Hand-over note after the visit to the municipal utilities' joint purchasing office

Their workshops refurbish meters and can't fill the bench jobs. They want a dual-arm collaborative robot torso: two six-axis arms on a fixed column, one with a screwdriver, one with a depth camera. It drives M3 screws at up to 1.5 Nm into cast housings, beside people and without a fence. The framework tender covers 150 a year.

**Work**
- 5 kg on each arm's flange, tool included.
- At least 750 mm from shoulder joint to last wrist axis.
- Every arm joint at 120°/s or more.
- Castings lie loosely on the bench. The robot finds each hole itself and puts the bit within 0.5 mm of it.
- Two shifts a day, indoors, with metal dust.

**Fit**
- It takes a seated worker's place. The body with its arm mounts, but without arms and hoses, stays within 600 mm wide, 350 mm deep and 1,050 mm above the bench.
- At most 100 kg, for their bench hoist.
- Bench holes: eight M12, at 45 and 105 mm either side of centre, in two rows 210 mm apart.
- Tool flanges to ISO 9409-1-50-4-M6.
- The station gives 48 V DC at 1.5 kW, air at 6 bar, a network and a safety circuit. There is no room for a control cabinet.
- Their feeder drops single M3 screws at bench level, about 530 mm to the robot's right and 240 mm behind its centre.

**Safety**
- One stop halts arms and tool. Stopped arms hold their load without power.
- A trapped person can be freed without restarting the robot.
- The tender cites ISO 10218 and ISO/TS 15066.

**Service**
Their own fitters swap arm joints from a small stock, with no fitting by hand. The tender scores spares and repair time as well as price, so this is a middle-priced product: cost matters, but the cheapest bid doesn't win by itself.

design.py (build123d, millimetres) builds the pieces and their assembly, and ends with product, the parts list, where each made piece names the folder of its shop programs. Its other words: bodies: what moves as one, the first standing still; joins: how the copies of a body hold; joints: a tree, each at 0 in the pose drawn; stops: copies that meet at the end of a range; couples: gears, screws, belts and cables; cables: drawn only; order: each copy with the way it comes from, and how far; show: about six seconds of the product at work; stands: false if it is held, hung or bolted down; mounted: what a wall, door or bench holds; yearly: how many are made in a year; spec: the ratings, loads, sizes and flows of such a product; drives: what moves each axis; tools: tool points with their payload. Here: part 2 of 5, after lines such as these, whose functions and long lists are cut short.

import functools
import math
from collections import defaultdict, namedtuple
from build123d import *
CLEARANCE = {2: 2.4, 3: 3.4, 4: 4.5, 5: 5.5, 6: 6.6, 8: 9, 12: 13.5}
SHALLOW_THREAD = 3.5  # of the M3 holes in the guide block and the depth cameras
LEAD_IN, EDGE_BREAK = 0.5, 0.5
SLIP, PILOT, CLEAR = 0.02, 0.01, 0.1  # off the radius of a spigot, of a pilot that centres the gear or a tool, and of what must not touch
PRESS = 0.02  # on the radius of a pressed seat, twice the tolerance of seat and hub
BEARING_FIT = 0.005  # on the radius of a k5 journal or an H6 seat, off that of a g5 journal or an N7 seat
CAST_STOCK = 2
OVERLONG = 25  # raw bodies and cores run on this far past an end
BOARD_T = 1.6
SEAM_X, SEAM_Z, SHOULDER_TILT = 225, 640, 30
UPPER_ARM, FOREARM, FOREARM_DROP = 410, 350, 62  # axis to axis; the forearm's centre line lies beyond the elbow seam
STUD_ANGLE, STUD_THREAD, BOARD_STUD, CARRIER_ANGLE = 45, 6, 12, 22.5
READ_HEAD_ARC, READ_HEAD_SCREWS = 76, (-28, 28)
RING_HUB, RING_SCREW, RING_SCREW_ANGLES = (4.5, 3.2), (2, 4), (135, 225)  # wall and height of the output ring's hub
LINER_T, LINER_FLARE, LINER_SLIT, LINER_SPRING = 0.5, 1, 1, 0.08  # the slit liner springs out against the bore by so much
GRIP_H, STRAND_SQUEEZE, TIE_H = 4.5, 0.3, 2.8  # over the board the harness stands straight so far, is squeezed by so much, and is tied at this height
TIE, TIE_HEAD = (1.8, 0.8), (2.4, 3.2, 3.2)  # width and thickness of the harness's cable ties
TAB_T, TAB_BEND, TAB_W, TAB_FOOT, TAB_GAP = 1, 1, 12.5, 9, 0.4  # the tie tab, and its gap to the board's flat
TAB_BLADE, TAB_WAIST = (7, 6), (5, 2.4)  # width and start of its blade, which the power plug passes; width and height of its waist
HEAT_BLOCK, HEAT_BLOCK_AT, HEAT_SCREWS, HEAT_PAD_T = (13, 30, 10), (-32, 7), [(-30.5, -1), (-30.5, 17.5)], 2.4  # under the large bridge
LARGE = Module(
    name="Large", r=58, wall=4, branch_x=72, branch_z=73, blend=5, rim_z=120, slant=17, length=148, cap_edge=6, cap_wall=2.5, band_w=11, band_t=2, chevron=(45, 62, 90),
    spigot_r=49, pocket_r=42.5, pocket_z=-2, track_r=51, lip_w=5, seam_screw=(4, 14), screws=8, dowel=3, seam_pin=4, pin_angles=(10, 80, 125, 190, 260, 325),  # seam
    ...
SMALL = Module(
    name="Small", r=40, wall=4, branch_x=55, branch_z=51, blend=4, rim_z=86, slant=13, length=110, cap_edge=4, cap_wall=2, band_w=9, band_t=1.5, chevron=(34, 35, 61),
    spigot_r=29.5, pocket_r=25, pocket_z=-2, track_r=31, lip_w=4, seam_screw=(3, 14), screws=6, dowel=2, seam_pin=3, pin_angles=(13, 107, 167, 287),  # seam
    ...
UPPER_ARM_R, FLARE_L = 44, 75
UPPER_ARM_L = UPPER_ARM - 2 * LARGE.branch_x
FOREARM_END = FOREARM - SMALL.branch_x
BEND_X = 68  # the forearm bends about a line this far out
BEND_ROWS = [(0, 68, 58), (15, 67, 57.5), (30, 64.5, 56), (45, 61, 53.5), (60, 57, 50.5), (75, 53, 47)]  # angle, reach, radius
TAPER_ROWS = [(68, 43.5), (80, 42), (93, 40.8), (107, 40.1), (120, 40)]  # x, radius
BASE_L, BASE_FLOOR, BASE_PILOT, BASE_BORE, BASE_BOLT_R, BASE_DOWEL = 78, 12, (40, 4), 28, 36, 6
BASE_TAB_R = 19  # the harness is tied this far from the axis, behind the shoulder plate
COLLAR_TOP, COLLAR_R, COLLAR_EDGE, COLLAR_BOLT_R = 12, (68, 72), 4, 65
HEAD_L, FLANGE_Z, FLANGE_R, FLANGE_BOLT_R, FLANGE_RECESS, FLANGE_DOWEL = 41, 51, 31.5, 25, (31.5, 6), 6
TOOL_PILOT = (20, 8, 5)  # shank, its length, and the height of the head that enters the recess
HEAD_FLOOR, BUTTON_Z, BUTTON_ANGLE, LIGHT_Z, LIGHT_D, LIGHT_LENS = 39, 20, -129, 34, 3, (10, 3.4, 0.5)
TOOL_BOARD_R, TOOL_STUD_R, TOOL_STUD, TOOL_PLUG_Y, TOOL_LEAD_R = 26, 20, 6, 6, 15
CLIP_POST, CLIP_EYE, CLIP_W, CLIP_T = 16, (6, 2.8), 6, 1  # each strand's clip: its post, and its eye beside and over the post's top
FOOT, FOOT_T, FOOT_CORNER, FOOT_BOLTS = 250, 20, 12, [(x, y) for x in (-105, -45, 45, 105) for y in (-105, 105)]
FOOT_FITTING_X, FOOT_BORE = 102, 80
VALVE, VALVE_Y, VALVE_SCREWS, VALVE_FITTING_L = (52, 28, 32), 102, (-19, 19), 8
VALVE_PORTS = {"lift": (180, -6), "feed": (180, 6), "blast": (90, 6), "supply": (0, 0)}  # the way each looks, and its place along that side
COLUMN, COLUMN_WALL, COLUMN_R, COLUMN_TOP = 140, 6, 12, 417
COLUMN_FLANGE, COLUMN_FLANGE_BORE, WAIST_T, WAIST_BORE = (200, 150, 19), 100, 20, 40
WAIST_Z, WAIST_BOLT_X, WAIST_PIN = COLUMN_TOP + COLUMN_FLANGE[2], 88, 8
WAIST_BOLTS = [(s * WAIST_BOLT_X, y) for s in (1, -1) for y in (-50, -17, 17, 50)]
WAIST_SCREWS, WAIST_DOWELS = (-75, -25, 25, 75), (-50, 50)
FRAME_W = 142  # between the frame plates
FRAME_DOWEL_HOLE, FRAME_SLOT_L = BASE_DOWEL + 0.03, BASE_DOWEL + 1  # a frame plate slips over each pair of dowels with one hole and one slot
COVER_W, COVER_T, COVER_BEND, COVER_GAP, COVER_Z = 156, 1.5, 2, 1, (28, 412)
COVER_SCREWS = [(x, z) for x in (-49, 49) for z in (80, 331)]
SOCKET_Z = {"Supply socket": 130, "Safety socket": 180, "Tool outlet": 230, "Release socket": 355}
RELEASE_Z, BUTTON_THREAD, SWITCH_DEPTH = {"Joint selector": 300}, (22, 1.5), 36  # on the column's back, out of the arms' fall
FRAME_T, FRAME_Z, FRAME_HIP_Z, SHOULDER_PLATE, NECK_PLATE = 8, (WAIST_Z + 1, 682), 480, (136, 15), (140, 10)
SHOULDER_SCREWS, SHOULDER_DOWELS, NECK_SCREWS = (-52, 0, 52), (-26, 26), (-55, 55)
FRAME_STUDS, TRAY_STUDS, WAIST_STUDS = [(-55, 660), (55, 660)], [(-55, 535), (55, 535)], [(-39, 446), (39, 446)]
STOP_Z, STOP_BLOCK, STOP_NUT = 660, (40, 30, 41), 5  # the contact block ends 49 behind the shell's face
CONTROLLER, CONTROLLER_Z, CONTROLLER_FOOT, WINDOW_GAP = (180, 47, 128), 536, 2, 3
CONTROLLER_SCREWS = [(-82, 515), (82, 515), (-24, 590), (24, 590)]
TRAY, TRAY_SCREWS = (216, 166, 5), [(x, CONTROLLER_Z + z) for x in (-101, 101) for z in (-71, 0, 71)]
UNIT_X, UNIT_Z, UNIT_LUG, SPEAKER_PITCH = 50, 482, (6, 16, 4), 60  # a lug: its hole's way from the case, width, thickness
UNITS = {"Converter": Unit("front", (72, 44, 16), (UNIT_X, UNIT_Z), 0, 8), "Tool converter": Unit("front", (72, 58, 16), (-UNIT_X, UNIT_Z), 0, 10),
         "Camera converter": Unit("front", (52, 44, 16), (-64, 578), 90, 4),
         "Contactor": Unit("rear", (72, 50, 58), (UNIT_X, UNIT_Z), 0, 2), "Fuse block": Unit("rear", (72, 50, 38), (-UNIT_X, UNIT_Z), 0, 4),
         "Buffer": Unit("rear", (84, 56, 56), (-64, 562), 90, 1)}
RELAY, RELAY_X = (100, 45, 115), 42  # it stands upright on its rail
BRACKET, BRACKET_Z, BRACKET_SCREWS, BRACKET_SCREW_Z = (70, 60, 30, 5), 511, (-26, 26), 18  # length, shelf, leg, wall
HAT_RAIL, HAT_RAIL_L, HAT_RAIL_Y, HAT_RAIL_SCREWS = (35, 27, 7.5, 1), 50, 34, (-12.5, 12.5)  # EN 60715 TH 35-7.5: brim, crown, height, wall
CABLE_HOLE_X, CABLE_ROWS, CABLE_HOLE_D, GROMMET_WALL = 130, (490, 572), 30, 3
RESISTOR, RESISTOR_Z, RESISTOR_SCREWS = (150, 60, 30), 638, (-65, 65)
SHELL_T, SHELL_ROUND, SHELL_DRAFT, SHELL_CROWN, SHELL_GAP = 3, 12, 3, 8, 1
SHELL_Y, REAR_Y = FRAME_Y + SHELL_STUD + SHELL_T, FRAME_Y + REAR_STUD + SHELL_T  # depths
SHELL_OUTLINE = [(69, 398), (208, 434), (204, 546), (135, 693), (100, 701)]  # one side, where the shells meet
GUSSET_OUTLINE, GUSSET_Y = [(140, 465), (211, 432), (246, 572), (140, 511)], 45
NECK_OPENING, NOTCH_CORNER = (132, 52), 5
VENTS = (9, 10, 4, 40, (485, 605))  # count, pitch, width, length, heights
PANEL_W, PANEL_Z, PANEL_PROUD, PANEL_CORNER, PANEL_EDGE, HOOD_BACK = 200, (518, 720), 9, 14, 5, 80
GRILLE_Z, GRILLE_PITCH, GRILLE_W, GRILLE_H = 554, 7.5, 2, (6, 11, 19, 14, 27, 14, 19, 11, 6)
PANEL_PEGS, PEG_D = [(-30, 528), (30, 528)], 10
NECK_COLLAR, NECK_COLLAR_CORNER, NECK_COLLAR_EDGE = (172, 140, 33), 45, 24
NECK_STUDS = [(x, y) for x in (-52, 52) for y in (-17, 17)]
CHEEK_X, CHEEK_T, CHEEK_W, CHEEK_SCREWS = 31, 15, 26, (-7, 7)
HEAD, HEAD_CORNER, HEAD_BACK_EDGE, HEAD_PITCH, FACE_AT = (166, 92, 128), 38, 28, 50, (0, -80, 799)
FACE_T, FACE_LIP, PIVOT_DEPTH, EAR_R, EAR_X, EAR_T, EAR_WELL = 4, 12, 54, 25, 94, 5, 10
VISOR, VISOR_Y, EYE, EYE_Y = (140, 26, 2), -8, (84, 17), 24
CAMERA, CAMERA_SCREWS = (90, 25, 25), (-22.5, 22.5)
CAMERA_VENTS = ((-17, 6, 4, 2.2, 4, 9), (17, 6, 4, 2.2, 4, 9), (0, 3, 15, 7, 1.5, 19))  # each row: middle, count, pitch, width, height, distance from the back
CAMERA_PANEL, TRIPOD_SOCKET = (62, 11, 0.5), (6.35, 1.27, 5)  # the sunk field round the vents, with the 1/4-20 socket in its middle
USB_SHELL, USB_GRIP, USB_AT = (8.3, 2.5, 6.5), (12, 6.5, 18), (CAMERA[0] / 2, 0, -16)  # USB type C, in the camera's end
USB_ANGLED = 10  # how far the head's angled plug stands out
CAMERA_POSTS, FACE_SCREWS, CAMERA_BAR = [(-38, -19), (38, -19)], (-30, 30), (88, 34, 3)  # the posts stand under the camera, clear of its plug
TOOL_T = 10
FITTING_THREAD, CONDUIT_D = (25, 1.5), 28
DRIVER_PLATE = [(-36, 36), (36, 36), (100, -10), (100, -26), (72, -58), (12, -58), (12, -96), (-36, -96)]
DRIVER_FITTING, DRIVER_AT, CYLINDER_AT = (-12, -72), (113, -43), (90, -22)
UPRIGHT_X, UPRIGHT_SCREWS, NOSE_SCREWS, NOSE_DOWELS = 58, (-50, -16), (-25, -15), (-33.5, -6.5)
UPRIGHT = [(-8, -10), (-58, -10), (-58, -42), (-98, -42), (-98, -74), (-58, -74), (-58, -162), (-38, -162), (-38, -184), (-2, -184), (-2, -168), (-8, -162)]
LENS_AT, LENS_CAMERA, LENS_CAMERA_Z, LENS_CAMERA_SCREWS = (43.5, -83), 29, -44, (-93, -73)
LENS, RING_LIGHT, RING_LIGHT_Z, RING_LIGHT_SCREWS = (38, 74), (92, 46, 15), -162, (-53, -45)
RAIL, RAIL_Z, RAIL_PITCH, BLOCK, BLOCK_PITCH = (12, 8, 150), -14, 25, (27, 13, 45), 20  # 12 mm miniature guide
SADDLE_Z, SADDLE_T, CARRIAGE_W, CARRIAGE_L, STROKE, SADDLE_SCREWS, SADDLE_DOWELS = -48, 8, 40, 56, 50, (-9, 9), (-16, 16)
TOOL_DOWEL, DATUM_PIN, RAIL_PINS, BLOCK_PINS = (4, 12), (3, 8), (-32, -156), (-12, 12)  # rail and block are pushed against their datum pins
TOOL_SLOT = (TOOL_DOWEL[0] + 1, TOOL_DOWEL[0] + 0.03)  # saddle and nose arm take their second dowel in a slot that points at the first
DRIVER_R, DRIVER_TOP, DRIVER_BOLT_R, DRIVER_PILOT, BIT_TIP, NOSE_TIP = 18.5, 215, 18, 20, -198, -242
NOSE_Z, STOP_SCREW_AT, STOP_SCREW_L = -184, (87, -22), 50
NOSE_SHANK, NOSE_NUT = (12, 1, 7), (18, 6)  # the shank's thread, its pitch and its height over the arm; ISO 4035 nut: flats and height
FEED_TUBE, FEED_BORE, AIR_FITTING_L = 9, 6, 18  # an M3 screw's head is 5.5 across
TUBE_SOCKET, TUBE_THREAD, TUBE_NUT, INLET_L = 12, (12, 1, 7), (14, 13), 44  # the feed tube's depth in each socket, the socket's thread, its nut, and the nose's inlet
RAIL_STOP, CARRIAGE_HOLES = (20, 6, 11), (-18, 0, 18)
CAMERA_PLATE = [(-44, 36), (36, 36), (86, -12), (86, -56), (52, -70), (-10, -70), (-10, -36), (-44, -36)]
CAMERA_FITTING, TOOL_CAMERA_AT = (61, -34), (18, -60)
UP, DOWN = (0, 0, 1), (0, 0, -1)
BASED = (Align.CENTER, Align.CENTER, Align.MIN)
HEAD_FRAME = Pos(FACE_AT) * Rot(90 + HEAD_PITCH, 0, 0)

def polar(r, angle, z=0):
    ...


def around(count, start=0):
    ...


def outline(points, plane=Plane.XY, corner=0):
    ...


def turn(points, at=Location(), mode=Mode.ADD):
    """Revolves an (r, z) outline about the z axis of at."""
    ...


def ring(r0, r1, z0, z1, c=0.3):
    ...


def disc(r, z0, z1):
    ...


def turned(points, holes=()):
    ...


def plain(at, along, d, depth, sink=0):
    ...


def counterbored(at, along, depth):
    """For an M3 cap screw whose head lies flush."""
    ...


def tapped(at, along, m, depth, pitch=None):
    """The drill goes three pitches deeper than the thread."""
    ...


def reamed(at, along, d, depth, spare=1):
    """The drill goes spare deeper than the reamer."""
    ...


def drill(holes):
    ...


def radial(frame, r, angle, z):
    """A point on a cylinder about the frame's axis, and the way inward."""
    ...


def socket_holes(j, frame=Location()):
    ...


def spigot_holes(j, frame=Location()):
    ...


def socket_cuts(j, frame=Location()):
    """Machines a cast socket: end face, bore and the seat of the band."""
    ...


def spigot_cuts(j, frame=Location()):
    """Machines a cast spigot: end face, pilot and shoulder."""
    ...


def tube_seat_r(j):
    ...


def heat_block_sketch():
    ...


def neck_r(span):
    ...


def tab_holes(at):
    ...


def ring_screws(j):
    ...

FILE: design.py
def make_output_encoder_ring(j):
    """Its sleeve stands on the tube bearing's inner ring, which sets the gap over the read head."""
    bore, sleeve, hub = tube_seat_r(j) + BEARING_FIT, tube_seat_r(j) + 1.2, tube_seat_r(j) + RING_HUB[0]
    foot, top = j.deck_z - 1 - j.output_ring_z, j.ring_t + RING_HUB[1]
    return turned([(bore, foot, 0.3), (sleeve, foot), (sleeve, 0), (j.ring_r, 0, 0.3), (j.ring_r, j.ring_t, 0.3), (hub, j.ring_t), (hub, top, 0.3), (bore, top)], ring_screws(j))


def make_tube_liner(j):
    """Slit along its length, it is curled round the harness once the plugs are through. Its flare springs out between tube and grommet."""
    outside, start, end = j.tube[1] / 2 + LINER_SPRING, j.pocket_z - 1, j.tube_end_z
    bore, flare = j.tube[1] / 2 - LINER_T, j.tube[1] / 2 + LINER_FLARE
    with BuildPart() as liner:
        turn([(bore, start, 0.1), (outside, start, 0.1), (outside, end), (flare, end), (flare, end + LINER_T), (bore, end + LINER_T, 0.3)])
        Box(2 * flare, LINER_SLIT, 2 * j.length, align=(Align.MIN, Align.CENTER, Align.CENTER), mode=Mode.SUBTRACT)
    return liner.part


def cable_tie(bundle, head_at, size=TIE, head=TIE_HEAD):
    """Drawn tight round the sketch bundle, with its tail cut off."""
    with BuildPart() as tie:
        with BuildSketch():
            offset(bundle, amount=size[1])
            add(bundle, mode=Mode.SUBTRACT)
        extrude(amount=size[0] / 2, both=True)
        with Locations(head_at):
            Box(*head, align=(Align.MIN, Align.CENTER, Align.CENTER))
    return tie.part


def make_grommet_tie(span):
    with BuildSketch() as neck:
        Circle(neck_r(span) - 0.1)
    return cable_tie(neck.sketch, Pos(neck_r(span) + 0.2, 0, 0))


def make_tab_tie(j):
    (power, bus), waist, half = j.harness, TAB_WAIST[0] / 2, sum(j.harness) / 2
    with BuildSketch() as bundle:
        Polygon((-TAB_T, -waist), (0, -waist), (bus / 3, -half), (bus - STRAND_SQUEEZE, -half), (power + STRAND_SQUEEZE, half), (power / 3, half), (0, waist), (-TAB_T, waist), align=None)
        fillet(bundle.vertices().sort_by(Axis.X)[-2:], bus / 2)
    return cable_tie(bundle.sketch, Pos(power / 2 + 0.3, half + 0.1, 0) * Rot(0, 0, 90))


def make_heat_pad():
    return plate(heat_block_sketch(), HEAT_PAD_T)


def make_lead_sleeve(j):
    """Lines the motor lead's hole in the cartridge, and keeps the lead off the encoder ring."""
    lead, _, hole = j.motor_lead
    return turned(ring(lead / 2 + 0.1, hole / 2 + 0.05, j.wall_z, j.carrier_z - 1, 0.1))


def make_read_head(j):
    with BuildPart() as head:
        revolve(Rot(0, 0, -READ_HEAD_ARC / 2) * outline(ring(j.ring_r - 4, j.lead_r + 3.5, 0, j.head_t), Plane.XZ), Axis.Z, READ_HEAD_ARC)
        drill([plain(polar(j.lead_r, a), UP, CLEARANCE[2], j.head_t) for a in READ_HEAD_SCREWS])
    return head.part


# ================================================================ links
UPPER_ARM_ENDS = (Location(), Pos(0, 0, UPPER_ARM_L) * Rot(180, 0, 0))
FOREARM_TIP = Pos(FOREARM_END, 0, -FOREARM_DROP) * Rot(0, -90, 0)


def flared(tube_r, end_r, start, before):
    """A tube that flares to end_r at start; before is the outline from the axis up to there. The far end is its mirror image."""
    with BuildPart() as body:
        with BuildSketch(Plane.XZ):
            with BuildLine():
                Polyline((tube_r, FLARE_L), (tube_r, UPPER_ARM_L / 2), (0, UPPER_ARM_L / 2), *before, (end_r, start))
                TangentArc((tube_r, FLARE_L), (end_r, start), tangent=(0, -1))
            make_face()
            mirror(about=Plane.XZ.offset(-UPPER_ARM_L / 2))
        revolve(axis=Axis.Z)
    return body.part


def upper_arm_skin():
    end, pilot = -LARGE.spigot_l - OVERLONG, LARGE.spigot_r + CAST_STOCK
    return flared(UPPER_ARM_R, LARGE.r, 1.5, [(0, end), (pilot, end), (pilot, -2.5 * CAST_STOCK), (pilot + 2, -1.4 * CAST_STOCK), (LARGE.r, -CAST_STOCK)])


def upper_arm_room():
    end = -LARGE.spigot_l - OVERLONG
    return flared(UPPER_ARM_R - LARGE.wall, LARGE.r - 9, 15, [(0, end), (LARGE.pocket_r, end), (LARGE.pocket_r, 5)])


def upper_arm_holes():
    return [hole for end in UPPER_ARM_ENDS for hole in spigot_holes(LARGE, end)]


def make_upper_arm():
    with BuildPart() as arm:
        add(upper_arm_skin())
        add(upper_arm_room(), mode=Mode.SUBTRACT)
        for end in UPPER_ARM_ENDS:
            spigot_cuts(LARGE, end)
        drill(upper_arm_holes())
    return arm.part


def forearm_bend(inset):
    """From the elbow's band round to the straight tube."""
    rows = [(Pos(BEND_X, 0, -LARGE.band_w) * Rot(0, -angle, 0) * Pos(-reach, 0, 0), r) for angle, reach, r in BEND_ROWS]
    rows += [(Pos(x, 0, -FOREARM_DROP) * Rot(0, -90, 0), r) for x, r in TAPER_ROWS]
    with BuildPart() as bend:
        for place, r in rows:
            with BuildSketch(place):
                Circle(r - inset)
        with BuildLine():
            Spline([place.position for place, _ in rows], tangents=(DOWN, (1, 0, 0)))
        sweep(multisection=True)
    return bend.part


@functools.cache
def forearm_skin():
    end, pilot, straight = -SMALL.spigot_l - OVERLONG, SMALL.spigot_r + CAST_STOCK, FOREARM_END - TAPER_ROWS[-1][0]
    with BuildPart() as skin:
        add(forearm_bend(0))
        turn([(0, -LARGE.band_w), (LARGE.r, -LARGE.band_w), (LARGE.r, OVERLONG), (0, OVERLONG)])
        turn([(0, end), (pilot, end), (pilot, -2.5 * CAST_STOCK), (pilot + 2, -1.4 * CAST_STOCK), (SMALL.r, -CAST_STOCK), (SMALL.r, straight), (0, straight)], FOREARM_TIP)
    return skin.part


@functools.cache
def forearm_room():
    land, inside, straight = LARGE.spigot_r - CAST_STOCK, SMALL.r - LARGE.wall, FOREARM_END - TAPER_ROWS[-1][0]
    with BuildPart() as room:
        add(forearm_bend(LARGE.wall))
        turn([(land, -LARGE.band_w), (LARGE.r, -LARGE.band_w), (LARGE.r, -LARGE.band_w - 12), (land, -LARGE.band_w - 3)], mode=Mode.SUBTRACT)
        turn(disc(land, -LARGE.band_w - 1, OVERLONG))
        turn([(0, -SMALL.spigot_l - OVERLONG), (SMALL.pocket_r, -SMALL.spigot_l - OVERLONG), (SMALL.pocket_r, 3), (inside, 9), (inside, straight), (0, straight)], FOREARM_TIP)
    return room.part


def forearm_holes():
    return socket_holes(LARGE) + spigot_holes(SMALL, FOREARM_TIP)


def make_forearm():
    with BuildPart() as arm:
        add(forearm_skin())
        add(forearm_room(), mode=Mode.SUBTRACT)
        socket_cuts(LARGE)
        spigot_cuts(SMALL, FOREARM_TIP)
        drill(forearm_holes())
    return arm.part


def base_profile():
    j, floor, end = LARGE, BASE_FLOOR - BASE_L, -BASE_L - BASE_PILOT[1]
    pilot = BASE_PILOT[0] / 2 - SLIP
    return [(BASE_BORE / 2, end, LEAD_IN), (pilot, end, LEAD_IN), (pilot, -BASE_L), (j.r, -BASE_L, LEAD_IN), (j.r, -j.band_w), (j.band_r, -j.band_w), (j.band_r, 0),
            (j.spigot_r, 0, LEAD_IN), (j.spigot_r, floor), (BASE_BORE / 2, floor, 1)]


def base_holes():
    return [*(plain(polar(BASE_BOLT_R, a, -BASE_L), UP, CLEARANCE[8], BASE_FLOOR + 0.5) for a in around(6)),
            reamed(polar(BASE_BOLT_R, 90, -BASE_L), UP, BASE_DOWEL, BASE_FLOOR + 0.5), *socket_holes(LARGE)]


def make_arm_base():
    return turned(base_profile(), base_holes())


def tool_head_profile():
    j, (recess, deep) = SMALL, FLANGE_RECESS
    return [(0, deep - FLANGE_Z), (recess / 2, deep - FLANGE_Z), (recess / 2, -FLANGE_Z, LEAD_IN), (FLANGE_R, -FLANGE_Z, LEAD_IN), (FLANGE_R, -HEAD_L), (j.r, -HEAD_L, 1.5),
            (j.r, -j.band_w), (j.band_r, -j.band_w), (j.band_r, 0), (j.spigot_r, 0, LEAD_IN), (j.spigot_r, -HEAD_FLOOR), (0, -HEAD_FLOOR)]


def flange_bolts(z):
    return [polar(FLANGE_BOLT_R, a, z) for a in around(4, 45)]


def tool_studs(z):
    return [polar(TOOL_STUD_R, a, z) for a in (0, 180)]


def tool_head_holes():
    wall = SMALL.r - SMALL.spigot_r
    return [*(tapped(at, UP, 6, FLANGE_Z - HEAD_FLOOR + 2) for at in flange_bolts(-FLANGE_Z)), reamed(polar(FLANGE_BOLT_R, 90, -FLANGE_Z), UP, FLANGE_DOWEL, 7),
            *(tapped(at, DOWN, 3, STUD_THREAD + 1) for at in tool_studs(-HEAD_FLOOR)), *socket_holes(SMALL),
            tapped(*radial(Location(), SMALL.r, BUTTON_ANGLE, -BUTTON_Z), 12, wall + 2, 1), tapped(*radial(Location(), SMALL.r, BUTTON_ANGLE + 180, -BUTTON_Z), 8, wall + 2, 1),
            *(reamed(*radial(Location(), SMALL.r, a, -LIGHT_Z), LIGHT_D, wall + 0.5) for a in around(6, BUTTON_ANGLE))]


def make_tool_head():
    return turned(tool_head_profile(), tool_head_holes())


def make_tool_board():
    with BuildPart() as board:
        with BuildSketch():
            Circle(TOOL_BOARD_R)
            with Locations(*tool_studs(0)):
                Circle(1.6, mode=Mode.SUBTRACT)
        extrude(amount=BOARD_T)
    return board.part


def make_cable_clip(size):
    """Its screw draws the two tongues together and the eye shut on the strand."""
    eye = (size - STRAND_SQUEEZE) / 2
    with BuildPart() as clip:
        with BuildSketch(Plane.XZ):
            with Locations((-CLIP_W / 2, 0)):
                Rectangle(CLIP_W / 2 + CLIP_EYE[0], 2 * CLIP_T, align=Align.MIN)
            with Locations(CLIP_EYE):
                Circle(eye + CLIP_T)
                Circle(eye, mode=Mode.SUBTRACT)
        extrude(amount=CLIP_W / 2, both=True)
        drill([plain((0, 0, 0), UP, CLEARANCE[3], 2 * CLIP_T)])
    return clip.part


def make_teach_button():
    return turned([(0, -16), (6, -16), (6, 0), (7, 0), (7, 1.5, 0.7), (4.5, 1.5), (4.5, 0.8), (4, 0.8), (4, 2, 0.4), (0, 2)])


def make_tool_socket():
    return turned([(0, -15), (4, -15), (4, 0), (5.5, 0), (5.5, 2), (4, 2), (4, 7, 0.4), (2.8, 7), (2.8, 1), (0, 1)])


def make_light_pipe():
    with BuildPart() as pipe:
        turn([(0, -11), (LIGHT_D / 2 + PRESS, -11, 0.4), (LIGHT_D / 2 + PRESS, 0), (0, 0)])
        with BuildSketch():
            SlotOverall(*LIGHT_LENS[:2], rotation=90)
        extrude(amount=LIGHT_LENS[2])
    return pipe.part


# ================================================================ column and frame
def plate(sketch, thickness, holes=(), slot=None):
    with BuildPart() as part:
        extrude(sketch, amount=thickness, dir=UP)
        drill(holes)
        if slot:
            with BuildSketch(slot):
                SlotOverall(*TOOL_SLOT)
            extrude(amount=thickness, mode=Mode.SUBTRACT)
    return part.part


def foot_sketch():
    with BuildSketch() as sketch:
        RectangleRounded(FOOT, FOOT, FOOT_CORNER)
        Circle(FOOT_BORE / 2, mode=Mode.SUBTRACT)
    return sketch.sketch


def foot_holes():
    m, pitch = FITTING_THREAD
    return [*(plain((x, y, FOOT_T), DOWN, CLEARANCE[12], FOOT_T + 0.5, CLEARANCE[12] + 2 * EDGE_BREAK) for x, y in FOOT_BOLTS),
            *(tapped((s * FOOT_FITTING_X, 0, FOOT_T), DOWN, m, FOOT_T + 3, pitch) for s in (1, -1)), *(tapped((x, VALVE_Y, FOOT_T), DOWN, 4, 11) for x in VALVE_SCREWS)]


def make_foot():
    with BuildPart() as foot:
        extrude(foot_sketch(), amount=FOOT_T, dir=UP)
        chamfer(foot.faces().filter_by(Plane.XY).edges(), EDGE_BREAK)
        drill(foot_holes())
    return foot.part


def column_holes():
    through = COLUMN_WALL + 2
    return [*(tapped((x, s * COLUMN / 2, z), (0, -s, 0), 4, through) for s in (1, -1) for x, z in COVER_SCREWS),
            *(tapped((0, COLUMN / 2, z), (0, -1, 0), 20, through + 1, 1.5) for z in SOCKET_Z.values()),
            *(tapped((0, COLUMN / 2, z), (0, -1, 0), BUTTON_THREAD[0], through + 1, BUTTON_THREAD[1]) for z in RELEASE_Z.values())]


def make_column():
    with BuildPart() as column:
        with BuildSketch(Plane.XY.offset(FOOT_T)):
            RectangleRounded(COLUMN, COLUMN, COLUMN_R)
            offset(amount=-COLUMN_WALL, mode=Mode.SUBTRACT)
        extrude(amount=COLUMN_TOP - FOOT_T)
        drill(column_holes())
    return column.part


def waist_pins(z):
    return [(s * WAIST_BOLT_X, 0, z) for s in (1, -1)]


def column_flange_sketch():
    with BuildSketch() as sketch:
        RectangleRounded(*COLUMN_FLANGE[:2], 12)
        Circle(COLUMN_FLANGE_BORE / 2, mode=Mode.SUBTRACT)
    return sketch.sketch


def column_flange_holes():
    t = COLUMN_FLANGE[2]
    return [*(tapped((*at, t), DOWN, 8, t + 3) for at in WAIST_BOLTS), *(reamed(at, DOWN, WAIST_PIN, t + 1) for at in waist_pins(t))]


def make_column_flange():
    """Faced and drilled after welding; the frame stands on it, on two dowels."""
    return plate(column_flange_sketch(), COLUMN_FLANGE[2], column_flange_holes())


def cover_holes(rear):
    """x, z and diameter."""
    return [(x, z, CLEARANCE[4] + 0.5) for x, z in COVER_SCREWS] + [(0, z, 32) for z in (SOCKET_Z | RELEASE_Z).values()] * rear


def make_column_cover(rear):
    front = COLUMN / 2 + COVER_T
    with BuildPart() as cover:
        with BuildSketch(Plane.XY.offset(COVER_Z[0])):
            RectangleRounded(COVER_W, 2 * front, COVER_BEND + COVER_T)
            offset(amount=-COVER_T, mode=Mode.SUBTRACT)
            split(bisect_by=Plane.XZ.offset(COVER_GAP / 2), keep=Keep.TOP)
        extrude(amount=COVER_Z[1] - COVER_Z[0])
        drill([plain((x, -front, z), (0, 1, 0), d, COVER_T) for x, z, d in cover_holes(rear)])
    return cover.part


def seam_frame(side):
    """Where an arm meets its base; side is 1 on the left arm (+x) and -1 on the right."""
    return Pos(side * SEAM_X, 0, SEAM_Z) * Rot(0, side * (90 - SHOULDER_TILT), 0)


def on_shoulder(side, across, depth):
    """x and z of a point on a shoulder plate's edge, below its outer face."""
    at = (seam_frame(side) * Pos(side * across, 0, -BASE_L - depth)).position
    return at.X, at.Z


def cable_holes():
    return [(s * CABLE_HOLE_X, z) for s in (1, -1) for z in CABLE_ROWS]


def frame_sketch():
    """The frame plate lies flat here: its y is the torso's height. The controller goes in through its window."""
    armpit = on_shoulder(1, SHOULDER_PLATE[0] / 2, SHOULDER_PLATE[1] + 12)
    half = [(COLUMN_FLANGE[0] / 2, FRAME_Z[0]), (armpit[0], FRAME_HIP_Z), armpit, on_shoulder(1, SHOULDER_PLATE[0] / 2, 0),
            on_shoulder(1, -SHOULDER_PLATE[0] / 2, 0), (NECK_PLATE[0] / 2, FRAME_Z[1])]
    with BuildSketch() as sketch:
        add(outline(half + [(-x, z) for x, z in reversed(half)], corner=4))
        with Locations((0, CONTROLLER_Z)):
            RectangleRounded(CONTROLLER[0] + 2 * WINDOW_GAP, CONTROLLER[2] + 2 * WINDOW_GAP, 6, mode=Mode.SUBTRACT)
        with Locations(*cable_holes()):
            Circle(CABLE_HOLE_D / 2, mode=Mode.SUBTRACT)
    return sketch.sketch


def shoulder_screws():
    return [on_shoulder(s, u, SHOULDER_PLATE[1] / 2) for s in (1, -1) for u in SHOULDER_SCREWS]


def neck_screws():
    return [(x, FRAME_Z[1] - NECK_PLATE[1] / 2) for x in NECK_SCREWS]


def on_waist(places):
    return [(x, WAIST_Z + WAIST_T / 2) for x in places]


def frame_dowels():
    """The pair of each cross plate: the first stands in a hole, the second in a slot."""
    return [*([on_shoulder(s, u, SHOULDER_PLATE[1] / 2) for u in SHOULDER_DOWELS] for s in (1, -1)), on_waist(WAIST_DOWELS)]


def frame_slots():
    """Each slot points at its hole, so that the dowels' distance needn't match."""
    return [Plane(slot, x_dir=Vector(slot) - Vector(hole), z_dir=UP).location for hole, slot in frame_dowels()]


def resistor_screws():
    return [(x, RESISTOR_Z) for x in RESISTOR_SCREWS]


def unit_screws(unit):
    return [tuple(Vector(unit.at) + polar(unit.size[0] / 2 + UNIT_LUG[0], angle))[:2] for angle in around(2, unit.turn)]


def bracket_screws():
    return [(RELAY_X + x, BRACKET_Z + BRACKET_SCREW_Z) for x in BRACKET_SCREWS]


def speaker_screws():
    return [(s * SPEAKER_PITCH / 2, GRILLE_Z) for s in (1, -1)]


def face_holes(t, clear, threads):
    """Through a plate of thickness t: clearance and tapped holes, each as (size, places)."""
    return [*(plain((*at, t), DOWN, CLEARANCE[m], t + 0.5) for m, spots in clear for at in spots), *(tapped((*at, t), DOWN, m, t + 2) for m, spots in threads for at in spots)]


def frame_holes():
    return face_holes(FRAME_T, [(6, on_waist(WAIST_SCREWS) + shoulder_screws()), (4, neck_screws() + resistor_screws())], [(5, FRAME_STUDS + WAIST_STUDS + TRAY_SCREWS)])


def make_frame_plate():
    with BuildPart() as frame:
        extrude(frame_sketch(), amount=FRAME_T, dir=UP)
        drill(frame_holes())
        with BuildSketch():
            with Locations(*(hole for hole, _ in frame_dowels())):
                Circle(FRAME_DOWEL_HOLE / 2)
            with Locations(*frame_slots()):
                SlotOverall(FRAME_SLOT_L, FRAME_DOWEL_HOLE)
        extrude(amount=FRAME_T, mode=Mode.SUBTRACT)
    return frame.part


def tray_sketch():
    """Lies flat as the frame plate does."""
    with BuildSketch() as sketch:
        with Locations((0, CONTROLLER_Z)):
            RectangleRounded(*TRAY[:2], 6)
    return sketch.sketch


def tray_holes():
    """Front and rear tray are drilled alike."""
    units = [spot for unit in UNITS.values() if unit.tray == "rear" for spot in unit_screws(unit)]
    units += unit_screws(UNITS["Camera converter"])[1:]  # its upper hole is the buffer's
    return face_holes(TRAY[2], [(5, TRAY_SCREWS), (4, CONTROLLER_SCREWS)], [(5, TRAY_STUDS), (4, units + bracket_screws() + speaker_screws())])


def make_electrics_tray():
    """Closes the frame plate's window, with the controller behind it and the switchgear in front."""
    return plate(tray_sketch(), TRAY[2], tray_holes())


def bracket_holes():
    wall = BRACKET[3]
    return [*(plain((x, wall, BRACKET_SCREW_Z), (0, -1, 0), CLEARANCE[4], wall + 0.5) for x in BRACKET_SCREWS), *face_holes(wall, [], [(4, [(0, HAT_RAIL_Y + y) for y in HAT_RAIL_SCREWS])])]


def make_relay_bracket():
    """An angle with its leg on the tray; its shelf carries the safety relay's rail."""
    length, shelf, leg, wall = BRACKET
    with BuildPart() as bracket:
        extrude(outline([(0, 0), (shelf, 0), (shelf, wall), (wall, wall), (wall, leg), (0, leg)], Plane.YZ), amount=length / 2, both=True)
        drill(bracket_holes())
    return bracket.part


def edge_holes(t, screws, dowels):
    """For the frame plates, in both edges of a plate of thickness t."""
    return [*(tapped((u, s * FRAME_W / 2, t / 2), (0, -s, 0), 6, 14) for s in (1, -1) for u in screws),
            *(reamed((u, s * FRAME_W / 2, t / 2), (0, -s, 0), BASE_DOWEL, 9) for s in (1, -1) for u in dowels)]


def cross_plate(width, t, bore, holes):
    """Stands between the frame plates."""
    with BuildPart() as part:
        Box(width, FRAME_W, t, align=BASED)
        turn([(0, 0), (bore / 2, 0), (bore / 2, t - LEAD_IN), (bore / 2 + LEAD_IN, t), (0, t)], mode=Mode.SUBTRACT)
        drill(holes)
    return part.part


def waist_holes():
    return [*face_holes(WAIST_T, [(8, WAIST_BOLTS)], []), *(reamed(at, DOWN, WAIST_PIN, WAIST_T + 1) for at in waist_pins(WAIST_T)), *edge_holes(WAIST_T, WAIST_SCREWS, WAIST_DOWELS)]


def make_waist_plate():
    return cross_plate(COLUMN_FLANGE[0], WAIST_T, WAIST_BORE, waist_holes())


def collar_screws(z):
    return [polar(COLLAR_BOLT_R, a, z) for a in around(4, 45)]


BASE_TAB = Pos(0, -BASE_TAB_R, -BASE_L - SHOULDER_PLATE[1]) * Rot(0, 0, 90) * Rot(180, 0, 0)


def shoulder_holes():
    t = SHOULDER_PLATE[1]
    return [*(tapped(polar(BASE_BOLT_R, a, t), DOWN, 8, t + 3) for a in around(6)), reamed(polar(BASE_BOLT_R, 90, t), DOWN, BASE_DOWEL, 9),
            *(plain(at, DOWN, CLEARANCE[3], t + 0.5) for at in collar_screws(t)), *tab_holes(Pos(0, 0, BASE_L + t) * BASE_TAB), *edge_holes(t, SHOULDER_SCREWS, SHOULDER_DOWELS)]


def make_shoulder_plate():
    return cross_plate(*SHOULDER_PLATE, BASE_PILOT[0], shoulder_holes())


def neck_sketch():
    with BuildSketch() as sketch:
        Rectangle(NECK_PLATE[0], FRAME_W)
        Circle(12, mode=Mode.SUBTRACT)
    return sketch.sketch


def cheek_screws(z):
    return [(s * CHEEK_X, y, z) for s in (1, -1) for y in CHEEK_SCREWS]


def neck_holes():
    t = NECK_PLATE[1]
    return [*(plain(at, DOWN, CLEARANCE[5], t + 0.5) for at in cheek_screws(t)), *(tapped((*at, t), DOWN, 5, t + 2) for at in NECK_STUDS),
            *(tapped((x, s * FRAME_W / 2, t / 2), (0, -s, 0), 4, 10) for s in (1, -1) for x in NECK_SCREWS)]


def make_neck_plate():
    return plate(neck_sketch(), NECK_PLATE[1], neck_holes())


def head_pivot():
    """y and z of the head's clamp screws, and the height of the neck's knee."""
    at = (HEAD_FRAME * Pos(0, 0, -PIVOT_DEPTH)).position
    return at.Y, at.Z, at.Z + at.Y / math.tan(math.radians(HEAD_PITCH))


def cheek_sketch():
    y, z, knee = head_pivot()
    with BuildSketch() as sketch:
        with Locations((0, FRAME_Z[1])):
            Rectangle(CHEEK_W, knee - FRAME_Z[1], align=(Align.CENTER, Align.MIN))
        SlotCenterPoint((y / 2, (z + knee) / 2), (y, z), CHEEK_W)
    return sketch.sketch


def cheek_holes():
    return [tapped((*head_pivot()[:2], CHEEK_T), DOWN, 5, CHEEK_T + 2), *(tapped((y, FRAME_Z[1], CHEEK_T / 2), (0, 1, 0), 5, 12) for y in CHEEK_SCREWS)]


def make_neck_cheek():
    return plate(cheek_sketch(), CHEEK_T, cheek_holes())


# ================================================================ covers
def rounded_body(points, depth, inset, skirt, crown=0):
    """A drafted body from y = skirt toward -y with all edges rounded; crown slopes its front away from the middle strip."""
    root = Plane.XZ.offset(-skirt)
    with BuildPart() as body:
        with BuildSketch(root):
            Polygon(*points, align=None)
            offset(amount=skirt * math.tan(math.radians(SHELL_DRAFT)) - SHELL_ROUND, kind=Kind.INTERSECTION)
        extrude(amount=skirt + depth - SHELL_ROUND, dir=(0, -1, 0), taper=SHELL_DRAFT)
        for s in (1, -1) if crown else ():
            split(bisect_by=Plane((s * (SHELL_OUTLINE[0][0] - 5), SHELL_ROUND - depth, 0), z_dir=polar(1, s * crown - 90)), keep=Keep.BOTTOM)
        offset(amount=SHELL_ROUND - inset)
        split(bisect_by=root, keep=Keep.TOP)
    return body.part


def shell_depth(rear):
    return REAR_Y if rear else SHELL_Y


def shell_studs(rear):
    return (WAIST_STUDS if rear else TRAY_STUDS) + FRAME_STUDS


@functools.cache
def torso_body(inset, skirt=0, rear=False):
    """One half of the torso: the shield, and a gusset under each shoulder."""
    with BuildPart() as body:
        add(rounded_body(SHELL_OUTLINE + [(-x, z) for x, z in reversed(SHELL_OUTLINE)], shell_depth(rear), inset, skirt, SHELL_CROWN))
        gusset = rounded_body(GUSSET_OUTLINE, GUSSET_Y, inset, skirt)
        add([gusset, gusset.mirror(Plane.YZ)])
    return body.part


def shell_notches():
    """Width, depth, and the heights between which each notch is cut: column, neck."""
    return [(COVER_W + 3, COLUMN / 2 + COVER_T + 1.5, SHELL_OUTLINE[0][1] - 6, SHELL_OUTLINE[0][1] + 16), (NECK_OPENING[0], NECK_OPENING[1] / 2, SHELL_OUTLINE[-1][1] - 10, SHELL_OUTLINE[-1][1] + 6)]


def shell_holes(rear):
    """x, z and diameter of the holes in the flat middle strip."""
    own = [(0, STOP_Z, 22.5)] if rear else [(0, GRILLE_Z, 44), *((x, z, PEG_D + 1) for x, z in PANEL_PEGS)]
    return [(x, z, CLEARANCE[5] + 0.5) for x, z in shell_studs(rear)] + own

def vent_places():
    count, pitch, _, _, rows = VENTS
    return [((k - (count - 1) / 2) * pitch, z) for z in rows for k in range(count)]


SHOULDER_OPENING_R = COLLAR_R[1] + 1


def make_torso_shell(rear):
    with BuildPart() as shell:
        add(torso_body(0, rear=rear))
        add(torso_body(SHELL_T, rear=rear), mode=Mode.SUBTRACT)
        split(bisect_by=Plane.XZ.offset(SHELL_GAP / 2), keep=Keep.TOP)
        for side in (1, -1):
            turn(disc(SHOULDER_OPENING_R, -BASE_L, 0), seam_frame(side) * Rot(0, 0, 90), Mode.SUBTRACT)
        for width, depth, low, high in shell_notches():
            with BuildSketch(Plane.XY.offset(low)):
                RectangleRounded(width, 2 * depth, NOTCH_CORNER)
            extrude(amount=high - low, mode=Mode.SUBTRACT)
        with BuildSketch(Plane.XZ.offset(shell_depth(rear))):
            for x, z, d in shell_holes(rear):
                with Locations((x, z)):
                    Circle(d / 2)
            if rear:
                with Locations(*vent_places()):
                    SlotOverall(VENTS[3], VENTS[2], rotation=90)
        extrude(amount=-SHELL_T - 1, mode=Mode.SUBTRACT)
    return shell.part


def panel_body(inset):
    """The chest panel and the hood that carries it over the top of the torso."""
    front, low, top = -SHELL_Y - PANEL_PROUD + inset, PANEL_Z[0] + inset, PANEL_Z[1] - inset
    back, skirt = -SHELL_Y + 20 + inset, SHELL_OUTLINE[-1][1] - 14 - inset
    with BuildPart() as body:
        extrude(outline([(front, low), (back, low), (back, skirt), (HOOD_BACK - inset, skirt), (HOOD_BACK - inset, top), (front, top)], Plane.YZ), amount=PANEL_W / 2 - inset, both=True)
        fillet(body.edges().filter_by(Axis.Y).group_by(Axis.Z)[0], PANEL_CORNER - inset)
        fillet(set(body.faces().sort_by(Axis.Y)[0].edges() + body.faces().sort_by(Axis.Z)[-1].edges()), PANEL_EDGE - inset)
    return body.part


def neck_slot():
    with BuildSketch() as sketch:
        RectangleRounded(2 * CHEEK_X + CHEEK_T + 5, CHEEK_W + 34, 3)
    return sketch.sketch


def make_chest_panel():
    front = SHELL_Y + PANEL_PROUD
    with BuildPart() as panel:
        add(panel_body(0))
        add([panel_body(SHELL_T), torso_body(-SHELL_GAP)], mode=Mode.SUBTRACT)
        rim = torso_body(-SHELL_GAP).faces().filter_by(Plane.XZ).sort_by(Axis.Y)[-1]
        extrude(rim, amount=SHELL_Y, dir=(0, 1, 0), mode=Mode.SUBTRACT)  # the rear shell draws out from under the hood
        with BuildSketch(Plane.XZ.offset(front)):
            for k, height in enumerate(GRILLE_H):
                with Locations(((k - len(GRILLE_H) // 2) * GRILLE_PITCH, GRILLE_Z)):
                    SlotOverall(height, GRILLE_W, rotation=90)
        extrude(amount=-SHELL_T, mode=Mode.SUBTRACT)
        for x, z in PANEL_PEGS:
            turn([(0, 0), (PEG_D / 2, 0), (PEG_D / 2, PANEL_PROUD + 1, 0.8), (0, PANEL_PROUD + 1)], Pos(x, SHELL_T - front - 0.5, z) * Rot(-90, 0, 0))
        extrude(Pos(0, 0, PANEL_Z[1]) * neck_slot(), amount=-SHELL_T, mode=Mode.SUBTRACT)
        drill([plain((*at, PANEL_Z[1]), DOWN, CLEARANCE[5] + 0.5, SHELL_T) for at in NECK_STUDS])
    return panel.part


def cushion(width, depth, height, corner, edge, inset=0):
    """A block on z = 0 with round corners and a round top edge."""
    with BuildPart() as block:
        with BuildSketch():
            RectangleRounded(width - 2 * inset, depth - 2 * inset, corner - inset)
        extrude(amount=height - inset)
        fillet(block.faces().sort_by(Axis.Z)[-1].edges(), edge - inset)
    return block.part


def make_neck_collar():
    height = NECK_COLLAR[2]
    with BuildPart() as collar:
        add(cushion(*NECK_COLLAR, NECK_COLLAR_CORNER, NECK_COLLAR_EDGE))
        add(cushion(*NECK_COLLAR, NECK_COLLAR_CORNER, NECK_COLLAR_EDGE, SHELL_T), mode=Mode.SUBTRACT)
        with Locations(*NECK_STUDS):  # screw wells
            Cylinder(8, height - 1, align=BASED)
            Cylinder(CLEARANCE[5] / 2, height, align=BASED, mode=Mode.SUBTRACT)
            with Locations((0, 0, SHELL_T)):
                Cylinder(5.5, height, align=BASED, mode=Mode.SUBTRACT)
        extrude(neck_slot(), amount=height, mode=Mode.SUBTRACT)
    return collar.part


def make_shoulder_collar():
    top, foot = COLLAR_R
    with BuildPart() as collar:
        turn([(LARGE.r + 0.4, -COLLAR_TOP), (top, -COLLAR_TOP), (foot, -BASE_L), (foot - SHELL_T, -BASE_L), (top - SHELL_T, -COLLAR_TOP - 4), (LARGE.r + 0.4, -COLLAR_TOP - 4)])
        fillet(collar.edges().filter_by(GeomType.CIRCLE).group_by(Axis.Z)[-1].sort_by(SortBy.RADIUS)[-1], COLLAR_EDGE)
        for at in collar_screws(-BASE_L):  # bosses
            turn([(0, 0), (5, 0), (5, 16), (1.5, BASE_L - COLLAR_TOP - 3), (0, BASE_L - COLLAR_TOP - 3)], Pos(at))
        drill([plain(at, UP, 2.3, 13) for at in collar_screws(-BASE_L)])
    return collar.part


def head_section(inset, z):
    with BuildSketch(Plane.XY.offset(z)) as sketch:
        RectangleRounded(HEAD[0] - 2 * inset, HEAD[1] - 2 * inset, HEAD_CORNER - inset)
    return sketch.sketch


def face_screws(inset):
    return [(x, inset - HEAD[1] / 2, -FACE_T - FACE_LIP / 2) for x in FACE_SCREWS]


def camera_posts(z):
    return [(x, EYE_Y + y, z) for x, y in CAMERA_POSTS]


def ear_frames():
    return [Pos(0, 0, -PIVOT_DEPTH) * Rot(0, s * 90, 0) for s in (1, -1)]


def make_head_shell():
    """The head looks along +z."""
    cheek = CHEEK_X + CHEEK_T / 2
    with BuildPart() as shell:
        with Locations(Pos(0, 0, -FACE_T) * Rot(180, 0, 0)):
            add(cushion(*HEAD[:2], HEAD[2] - FACE_T, HEAD_CORNER, HEAD_BACK_EDGE))
            add(cushion(*HEAD[:2], HEAD[2] - FACE_T, HEAD_CORNER, HEAD_BACK_EDGE, SHELL_T), mode=Mode.SUBTRACT)
        for ear in ear_frames():
            turn([(0, cheek), (9, cheek), (9, 60), (EAR_R, 76), (EAR_R, EAR_X), (0, EAR_X)], ear)
            turn([(0, cheek), (CLEARANCE[5] / 2, cheek), (CLEARANCE[5] / 2, cheek + 6), (EAR_WELL / 2, cheek + 6), (EAR_WELL / 2, EAR_X), (0, EAR_X)], ear, Mode.SUBTRACT)
        with Locations((0, -HEAD[1] / 2, -PIVOT_DEPTH)):
            Box(2 * cheek + 0.8, 4 * SHELL_T, CHEEK_W + 0.8, mode=Mode.SUBTRACT)
        drill([plain(at, (0, 1, 0), CLEARANCE[3], SHELL_T) for at in face_screws(0)])
    return shell.part


def make_face_plate():
    lip = SHELL_T + 0.3
    with BuildPart() as face:
        extrude(head_section(0, 0), amount=-FACE_T)
        chamfer(face.faces().sort_by(Axis.Z)[-1].edges(), FACE_T - 1)
        extrude(head_section(lip, -FACE_T), amount=-FACE_LIP)
        extrude(head_section(lip + 2, -FACE_T), amount=-FACE_LIP, mode=Mode.SUBTRACT)
        with Locations(*face_screws(lip + 4.5)):
            Box(10, 9, FACE_LIP)
        with Locations(*camera_posts(-FACE_T - CAMERA[2])):
            Cylinder(4, CAMERA[2], align=BASED)
        with BuildSketch(), Locations((0, EYE_Y)):
            SlotOverall(*EYE)
        extrude(amount=-FACE_T, mode=Mode.SUBTRACT)
        with BuildSketch(), Locations((0, VISOR_Y)):
            RectangleRounded(VISOR[0] + 0.6, VISOR[1] + 0.6, 2)
        extrude(amount=-VISOR[2], mode=Mode.SUBTRACT)
        drill([plain(at, (0, 1, 0), 2.3, 9) for at in face_screws(lip)] + [plain(at, UP, 2.3, 11) for at in camera_posts(-FACE_T - CAMERA[2])])
    return face.part


def make_ear():
    with BuildPart() as ear:
        turn([(0, -8), (EAR_WELL / 2 - 0.15, -8, 0.8), (EAR_WELL / 2 - 0.15, 0), (EAR_R, 0), (EAR_R, EAR_T, 3), (0, EAR_T)])
        drill([plain((0, 0, EAR_T), DOWN, CLEARANCE[5], EAR_T + 8)])  # the key's way to the head's clamp screw
    return ear.part


def visor_sketch():
    with BuildSketch() as sketch:
        RectangleRounded(*VISOR[:2], 2)
    return sketch.sketch


def make_visor():
    return plate(visor_sketch(), VISOR[2])


def camera_bar_sketch():
    with BuildSketch() as sketch:
        with Locations((0, CAMERA_POSTS[0][1] / 2)):
            RectangleRounded(*CAMERA_BAR[:2], 3)
        with Locations(*CAMERA_POSTS, *((x, 0) for x in CAMERA_SCREWS)):
            Circle(CLEARANCE[3] / 2, mode=Mode.SUBTRACT)
    return sketch.sketch


def make_camera_bar():
    return plate(camera_bar_sketch(), CAMERA_BAR[2])


# ================================================================ tool plates
def flange_plate_holes(fitting):
    m, pitch = FITTING_THREAD
    return [*(plain(at, DOWN, CLEARANCE[6], TOOL_T + 0.5) for at in flange_bolts(TOOL_T)), reamed(polar(FLANGE_BOLT_R, 90, TOOL_T), DOWN, FLANGE_DOWEL, TOOL_T + 1),
            reamed((0, 0, TOOL_T), DOWN, TOOL_PILOT[0], TOOL_T + 1), tapped((*fitting, TOOL_T), DOWN, m, TOOL_T + 3, pitch)]


def tool_pilot_profile():
    shank, length, height = TOOL_PILOT
    head = FLANGE_RECESS[0] / 2 - PILOT
    return [(0, -length), (shank / 2 + PRESS, -length, LEAD_IN), (shank / 2 + PRESS, 0), (head, 0), (head, height, LEAD_IN), (0, height)]


def make_tool_pilot():
    """Pressed into a tool plate; its head enters the 31.5 H7 recess of the ISO 9409-1 flange."""
    return turned(tool_pilot_profile())


def driver_plate_holes():
    return [*flange_plate_holes(DRIVER_FITTING), tapped((*CYLINDER_AT, TOOL_T), DOWN, 12, TOOL_T + 3, 1.25),
            *(plain((UPRIGHT_X + TOOL_T / 2, y, TOOL_T), DOWN, CLEARANCE[5], TOOL_T + 0.5) for y in UPRIGHT_SCREWS)]


def driver_plate_sketch():
    return outline(DRIVER_PLATE, corner=5)


def make_driver_plate():
    return plate(driver_plate_sketch(), TOOL_T, driver_plate_holes())


def rail_screws():
    return [RAIL_Z - RAIL_PITCH / 2 - k * RAIL_PITCH for k in range(RAIL[2] // RAIL_PITCH)]


def upright_sketch():
    """Lies flat here: x and y are the tool's y and z."""
    return outline(UPRIGHT, corner=1)


def rail_pins(z):
    return [(CYLINDER_AT[1] + (RAIL[0] + DATUM_PIN[0]) / 2, along, z) for along in RAIL_PINS]


def upright_holes():
    middle = TOOL_T / 2
    return [*(tapped((y, -TOOL_T, middle), (0, -1, 0), 5, 12) for y in UPRIGHT_SCREWS), *(tapped((y, NOSE_Z, middle), (0, 1, 0), 4, 10) for y in NOSE_SCREWS),
            *(tapped((y, RING_LIGHT_Z, middle), (0, 1, 0), 3, 8) for y in RING_LIGHT_SCREWS), *(tapped((CYLINDER_AT[1], z, TOOL_T), DOWN, 3, TOOL_T + 1) for z in rail_screws()),
            *(plain((y, LENS_CAMERA_Z - LENS_CAMERA / 2, TOOL_T), DOWN, CLEARANCE[3], TOOL_T + 0.5) for y in LENS_CAMERA_SCREWS),
            *(reamed((y, NOSE_Z, middle), (0, 1, 0), TOOL_DOWEL[0], TOOL_DOWEL[1] / 2 + 1) for y in NOSE_DOWELS), *(reamed(at, DOWN, DATUM_PIN[0], TOOL_T + 1) for at in rail_pins(TOOL_T))]


def make_upright():
    return plate(upright_sketch(), TOOL_T, upright_holes())


CARRIAGE_X = UPRIGHT_X + TOOL_T + BLOCK[1]
CARRIAGE_Z = SADDLE_Z - SADDLE_T - CARRIAGE_L / 2


def block_screws():
    return [(u * BLOCK_PITCH / 2, v * BLOCK_PITCH / 2) for u in (1, -1) for v in (1, -1)]


def carriage_sketch():
    with BuildSketch() as sketch:
        RectangleRounded(CARRIAGE_W, CARRIAGE_L, 1)
    return sketch.sketch


def block_pins(z):
    return [((BLOCK[0] + DATUM_PIN[0]) / 2, along, z) for along in BLOCK_PINS]


def carriage_holes():
    return [*(counterbored((*at, TOOL_T), DOWN, TOOL_T + 0.5) for at in block_screws()), *(tapped((y, CARRIAGE_L / 2, TOOL_T / 2), (0, -1, 0), 4, 10) for y in SADDLE_SCREWS),
            *(reamed((y, CARRIAGE_L / 2, TOOL_T / 2), (0, -1, 0), TOOL_DOWEL[0], TOOL_DOWEL[1] / 2 + 1) for y in SADDLE_DOWELS), *(reamed(at, DOWN, DATUM_PIN[0], TOOL_T + 1) for at in block_pins(TOOL_T)),
            *(tapped((-CARRIAGE_W / 2, along, TOOL_T / 2), (1, 0, 0), 3, 4.5) for along in CARRIAGE_HOLES)]


def make_carriage():
    return plate(carriage_sketch(), TOOL_T, carriage_holes())


def driver_screws(z):
    return [Vector(DRIVER_AT) + polar(DRIVER_BOLT_R, a, z) for a in around(3, 30)]


def on_carriage(places, z):
    return [(CARRIAGE_X + TOOL_T / 2, CYLINDER_AT[1] + y, z) for y in places]


def saddle_sketch():
    (x, y), near, far = DRIVER_AT, CYLINDER_AT[1] - CARRIAGE_W / 2 - 1, CYLINDER_AT[1] + CARRIAGE_W / 2 + 1
    with BuildSketch() as sketch:
        add(outline([(CARRIAGE_X - 3, far), (CARRIAGE_X - 3, near), (x - 12, y - 16), (x + 10, y + 18), (CARRIAGE_X + 12, far)], corner=2))
        with Locations(DRIVER_AT):
            Circle(DRIVER_BOLT_R + 6)
    return sketch.sketch


def saddle_holes():
    return [reamed((*DRIVER_AT, SADDLE_T), DOWN, DRIVER_PILOT, SADDLE_T + 1), tapped((*CYLINDER_AT, SADDLE_T), DOWN, 4, SADDLE_T + 2),
            *(plain(at, DOWN, CLEARANCE[4], SADDLE_T + 0.5) for at in driver_screws(SADDLE_T) + on_carriage(SADDLE_SCREWS, SADDLE_T)),
            reamed(on_carriage(SADDLE_DOWELS, SADDLE_T)[0], DOWN, TOOL_DOWEL[0], SADDLE_T + 1)]


def saddle_slot():
    return Location(on_carriage(SADDLE_DOWELS, 0)[1], (0, 0, 90))


def make_saddle():
    return plate(saddle_sketch(), SADDLE_T, saddle_holes(), saddle_slot())


def nose_arm_sketch():
    x, y = DRIVER_AT
    return outline([(UPRIGHT_X, NOSE_DOWELS[1] + 5), (UPRIGHT_X, NOSE_DOWELS[0] - 4), (x - 10, y - 12), (x + 9, y - 9), (x + 9, y + 10), (STOP_SCREW_AT[0] - 4, NOSE_DOWELS[1] + 5)], corner=4)


def nose_arm_holes():
    return [reamed((*DRIVER_AT, SADDLE_T), DOWN, NOSE_SHANK[0], SADDLE_T + 1), tapped((*STOP_SCREW_AT, SADDLE_T), DOWN, 5, SADDLE_T + 2),
            *(plain((UPRIGHT_X + TOOL_T / 2, y, SADDLE_T), DOWN, CLEARANCE[4], SADDLE_T + 0.5) for y in NOSE_SCREWS),
            reamed((UPRIGHT_X + TOOL_T / 2, NOSE_DOWELS[0], SADDLE_T), DOWN, TOOL_DOWEL[0], SADDLE_T + 1)]


def nose_arm_slot():
    return Location((UPRIGHT_X + TOOL_T / 2, NOSE_DOWELS[1], 0), (0, 0, 90))


def make_nose_arm():
    return plate(nose_arm_sketch(), SADDLE_T, nose_arm_holes(), nose_arm_slot())


def tool_camera_screws(z):
    return [(TOOL_CAMERA_AT[0] + x, TOOL_CAMERA_AT[1], z) for x in CAMERA_SCREWS]


def camera_plate_sketch():
    return outline(CAMERA_PLATE, corner=3)


def camera_plate_holes():
    return [*flange_plate_holes(CAMERA_FITTING), *(counterbored(at, DOWN, TOOL_T + 0.5) for at in tool_camera_screws(TOOL_T))]


def make_camera_plate():
    return plate(camera_plate_sketch(), TOOL_T, camera_plate_holes())


# ================================================================ bought units
USB_PORT = Pos(USB_AT) * Rot(0, 90, 0)


def tripod_socket():
    size, pitch, depth = TRIPOD_SOCKET
    return tapped((0, CAMERA[1] / 2, CAMERA_VENTS[0][-1] - CAMERA[2]), (0, -1, 0), size, depth, pitch)


def depth_camera_holes():
    return [tapped((x, 0, -CAMERA[2]), UP, 3, SHALLOW_THREAD) for x in CAMERA_SCREWS]


def make_depth_camera():
    with BuildPart() as camera:
        with BuildSketch():
            SlotOverall(*CAMERA[:2])
        extrude(amount=-CAMERA[2])
        fillet(camera.edges().group_by(Axis.Z)[0], 2)
        fillet(camera.edges().group_by(Axis.Z)[-1], 1.5)
        with BuildSketch():
            SlotOverall(CAMERA[0] - 4, CAMERA[1] - 4)
        extrude(amount=-1, mode=Mode.SUBTRACT)
        for middle, count, pitch, width, height, back in CAMERA_VENTS:
            with Locations((middle, CAMERA[1] / 2, back - CAMERA[2])), GridLocations(pitch, 1, count, 1):
                Box(width, 5, height, mode=Mode.SUBTRACT)
        with BuildSketch(Plane(tripod_socket().at, x_dir=(1, 0, 0), z_dir=(0, 1, 0))):
            RectangleRounded(*CAMERA_PANEL[:2], 4)
        extrude(amount=-CAMERA_PANEL[2], mode=Mode.SUBTRACT)
        with BuildSketch(USB_PORT):
            SlotOverall(*USB_SHELL[:2])
        extrude(amount=-USB_SHELL[2], mode=Mode.SUBTRACT)
        drill([*depth_camera_holes(), tripod_socket()])
    return camera.part


def make_usb_plug(angled):
    """Its lead leaves straight on, or toward the camera's back."""
    width, thickness, length = USB_GRIP
    with BuildPart() as plug:
        with BuildSketch():
            SlotOverall(*USB_SHELL[:2])
        extrude(amount=-USB_SHELL[2])
        with BuildSketch(), Locations(((length - width) / 2 * angled, 0)):
            RectangleRounded(length if angled else width, thickness, 2)
        extrude(amount=USB_ANGLED if angled else length)
    return plug.part


def make_camera_glass():
    with BuildPart() as glass:
        with BuildSketch():
            SlotOverall(CAMERA[0] - 4, CAMERA[1] - 4)
        extrude(amount=-1)
        with Locations((-32, 0), (-18, 0), (4, 0), (32, 0)):
            Cylinder(4, 0.8, mode=Mode.SUBTRACT)
    return glass.part


def controller_holes():
    return [tapped((x, -CONTROLLER[1] / 2 - CONTROLLER_FOOT, z - CONTROLLER_Z), (0, 1, 0), 4, 9) for x, z in CONTROLLER_SCREWS]


def make_controller():
    with BuildPart() as box:
        Box(*CONTROLLER)
        fillet(box.edges().filter_by(Axis.Y), 4)
        with Locations((0, CONTROLLER[1] / 2, 25)), GridLocations(10, 1, 15, 1):
            Box(5, 12, 70, mode=Mode.SUBTRACT)
        for hole in controller_holes():
            turn(disc(6, 0, CONTROLLER_FOOT), Plane(hole.at, z_dir=hole.along).location)
        for s in (1, -1):  # keyed sockets in both ends
            with Locations(*((s * CONTROLLER[0] / 2, 0, z) for z in (-39, 13, 46))):
                Box(3, CONTROLLER[1] - 12, 28, mode=Mode.SUBTRACT)
        drill(controller_holes())
    return box.part


def resistor_holes():
    return [tapped((x, 0, 0), DOWN, 4, 9) for x in RESISTOR_SCREWS]


def make_brake_resistor():
    """It hangs under z = 0, with its back on the frame plate."""
    length, width, height = RESISTOR
    with BuildPart() as resistor:
        with Locations((0, 0, -height)):
            Box(*RESISTOR, align=BASED)
            with GridLocations(1, width / 7, 1, 6):
                Box(length, 4, 6, mode=Mode.SUBTRACT)
        drill(resistor_holes())
    return resistor.part


def make_frame_grommet():
    hole, top = CABLE_HOLE_D / 2, FRAME_T + 2
    bore, lip = hole - GROMMET_WALL, hole + GROMMET_WALL
    return turned([(bore, -2, 0.4), (lip, -2, 0.4), (lip, 0), (hole, 0), (hole, FRAME_T), (lip, FRAME_T), (lip, top, 0.4), (bore, top, 0.4)])


def valve_port(name):
    """Where its fitting stands on the manifold, z outward."""
    angle, along = VALVE_PORTS[name]
    return Rot(0, 0, angle) * Pos(VALVE[angle % 180 // 90] / 2, along, VALVE[2] / 2) * Rot(0, 90, 0)


def push_in_fitting(at):
    turn([(3, 0), (5, 0), (5, VALVE_FITTING_L, 0.5), (3, VALVE_FITTING_L)], at)


def make_valve_block():
    """Two solenoids on a manifold; the feed's hoses leave one end and the blast's the back, and the station's air enters the other end."""
    _, width, height = VALVE
    with BuildPart() as block:
        Box(*VALVE, align=BASED)
        with Locations((0, 0, height)), GridLocations(12, 1, 2, 1):
            Box(10, width - 4, 22, align=BASED)
        for name in VALVE_PORTS:
            push_in_fitting(valve_port(name))
        drill([plain((x, 0, height), DOWN, CLEARANCE[4], height) for x in VALVE_SCREWS])
    return block.part


def tube_socket(at):
    """The feed tube ends on its floor at z = 0, bore to bore, so that no screw catches."""
    turn([(FEED_BORE / 2, -2), (TUBE_THREAD[0] / 2, -2, 1), (TUBE_THREAD[0] / 2, TUBE_SOCKET, 0.4), (FEED_TUBE / 2, TUBE_SOCKET, 0.4), (FEED_TUBE / 2, 0), (FEED_BORE / 2, 0)], at)
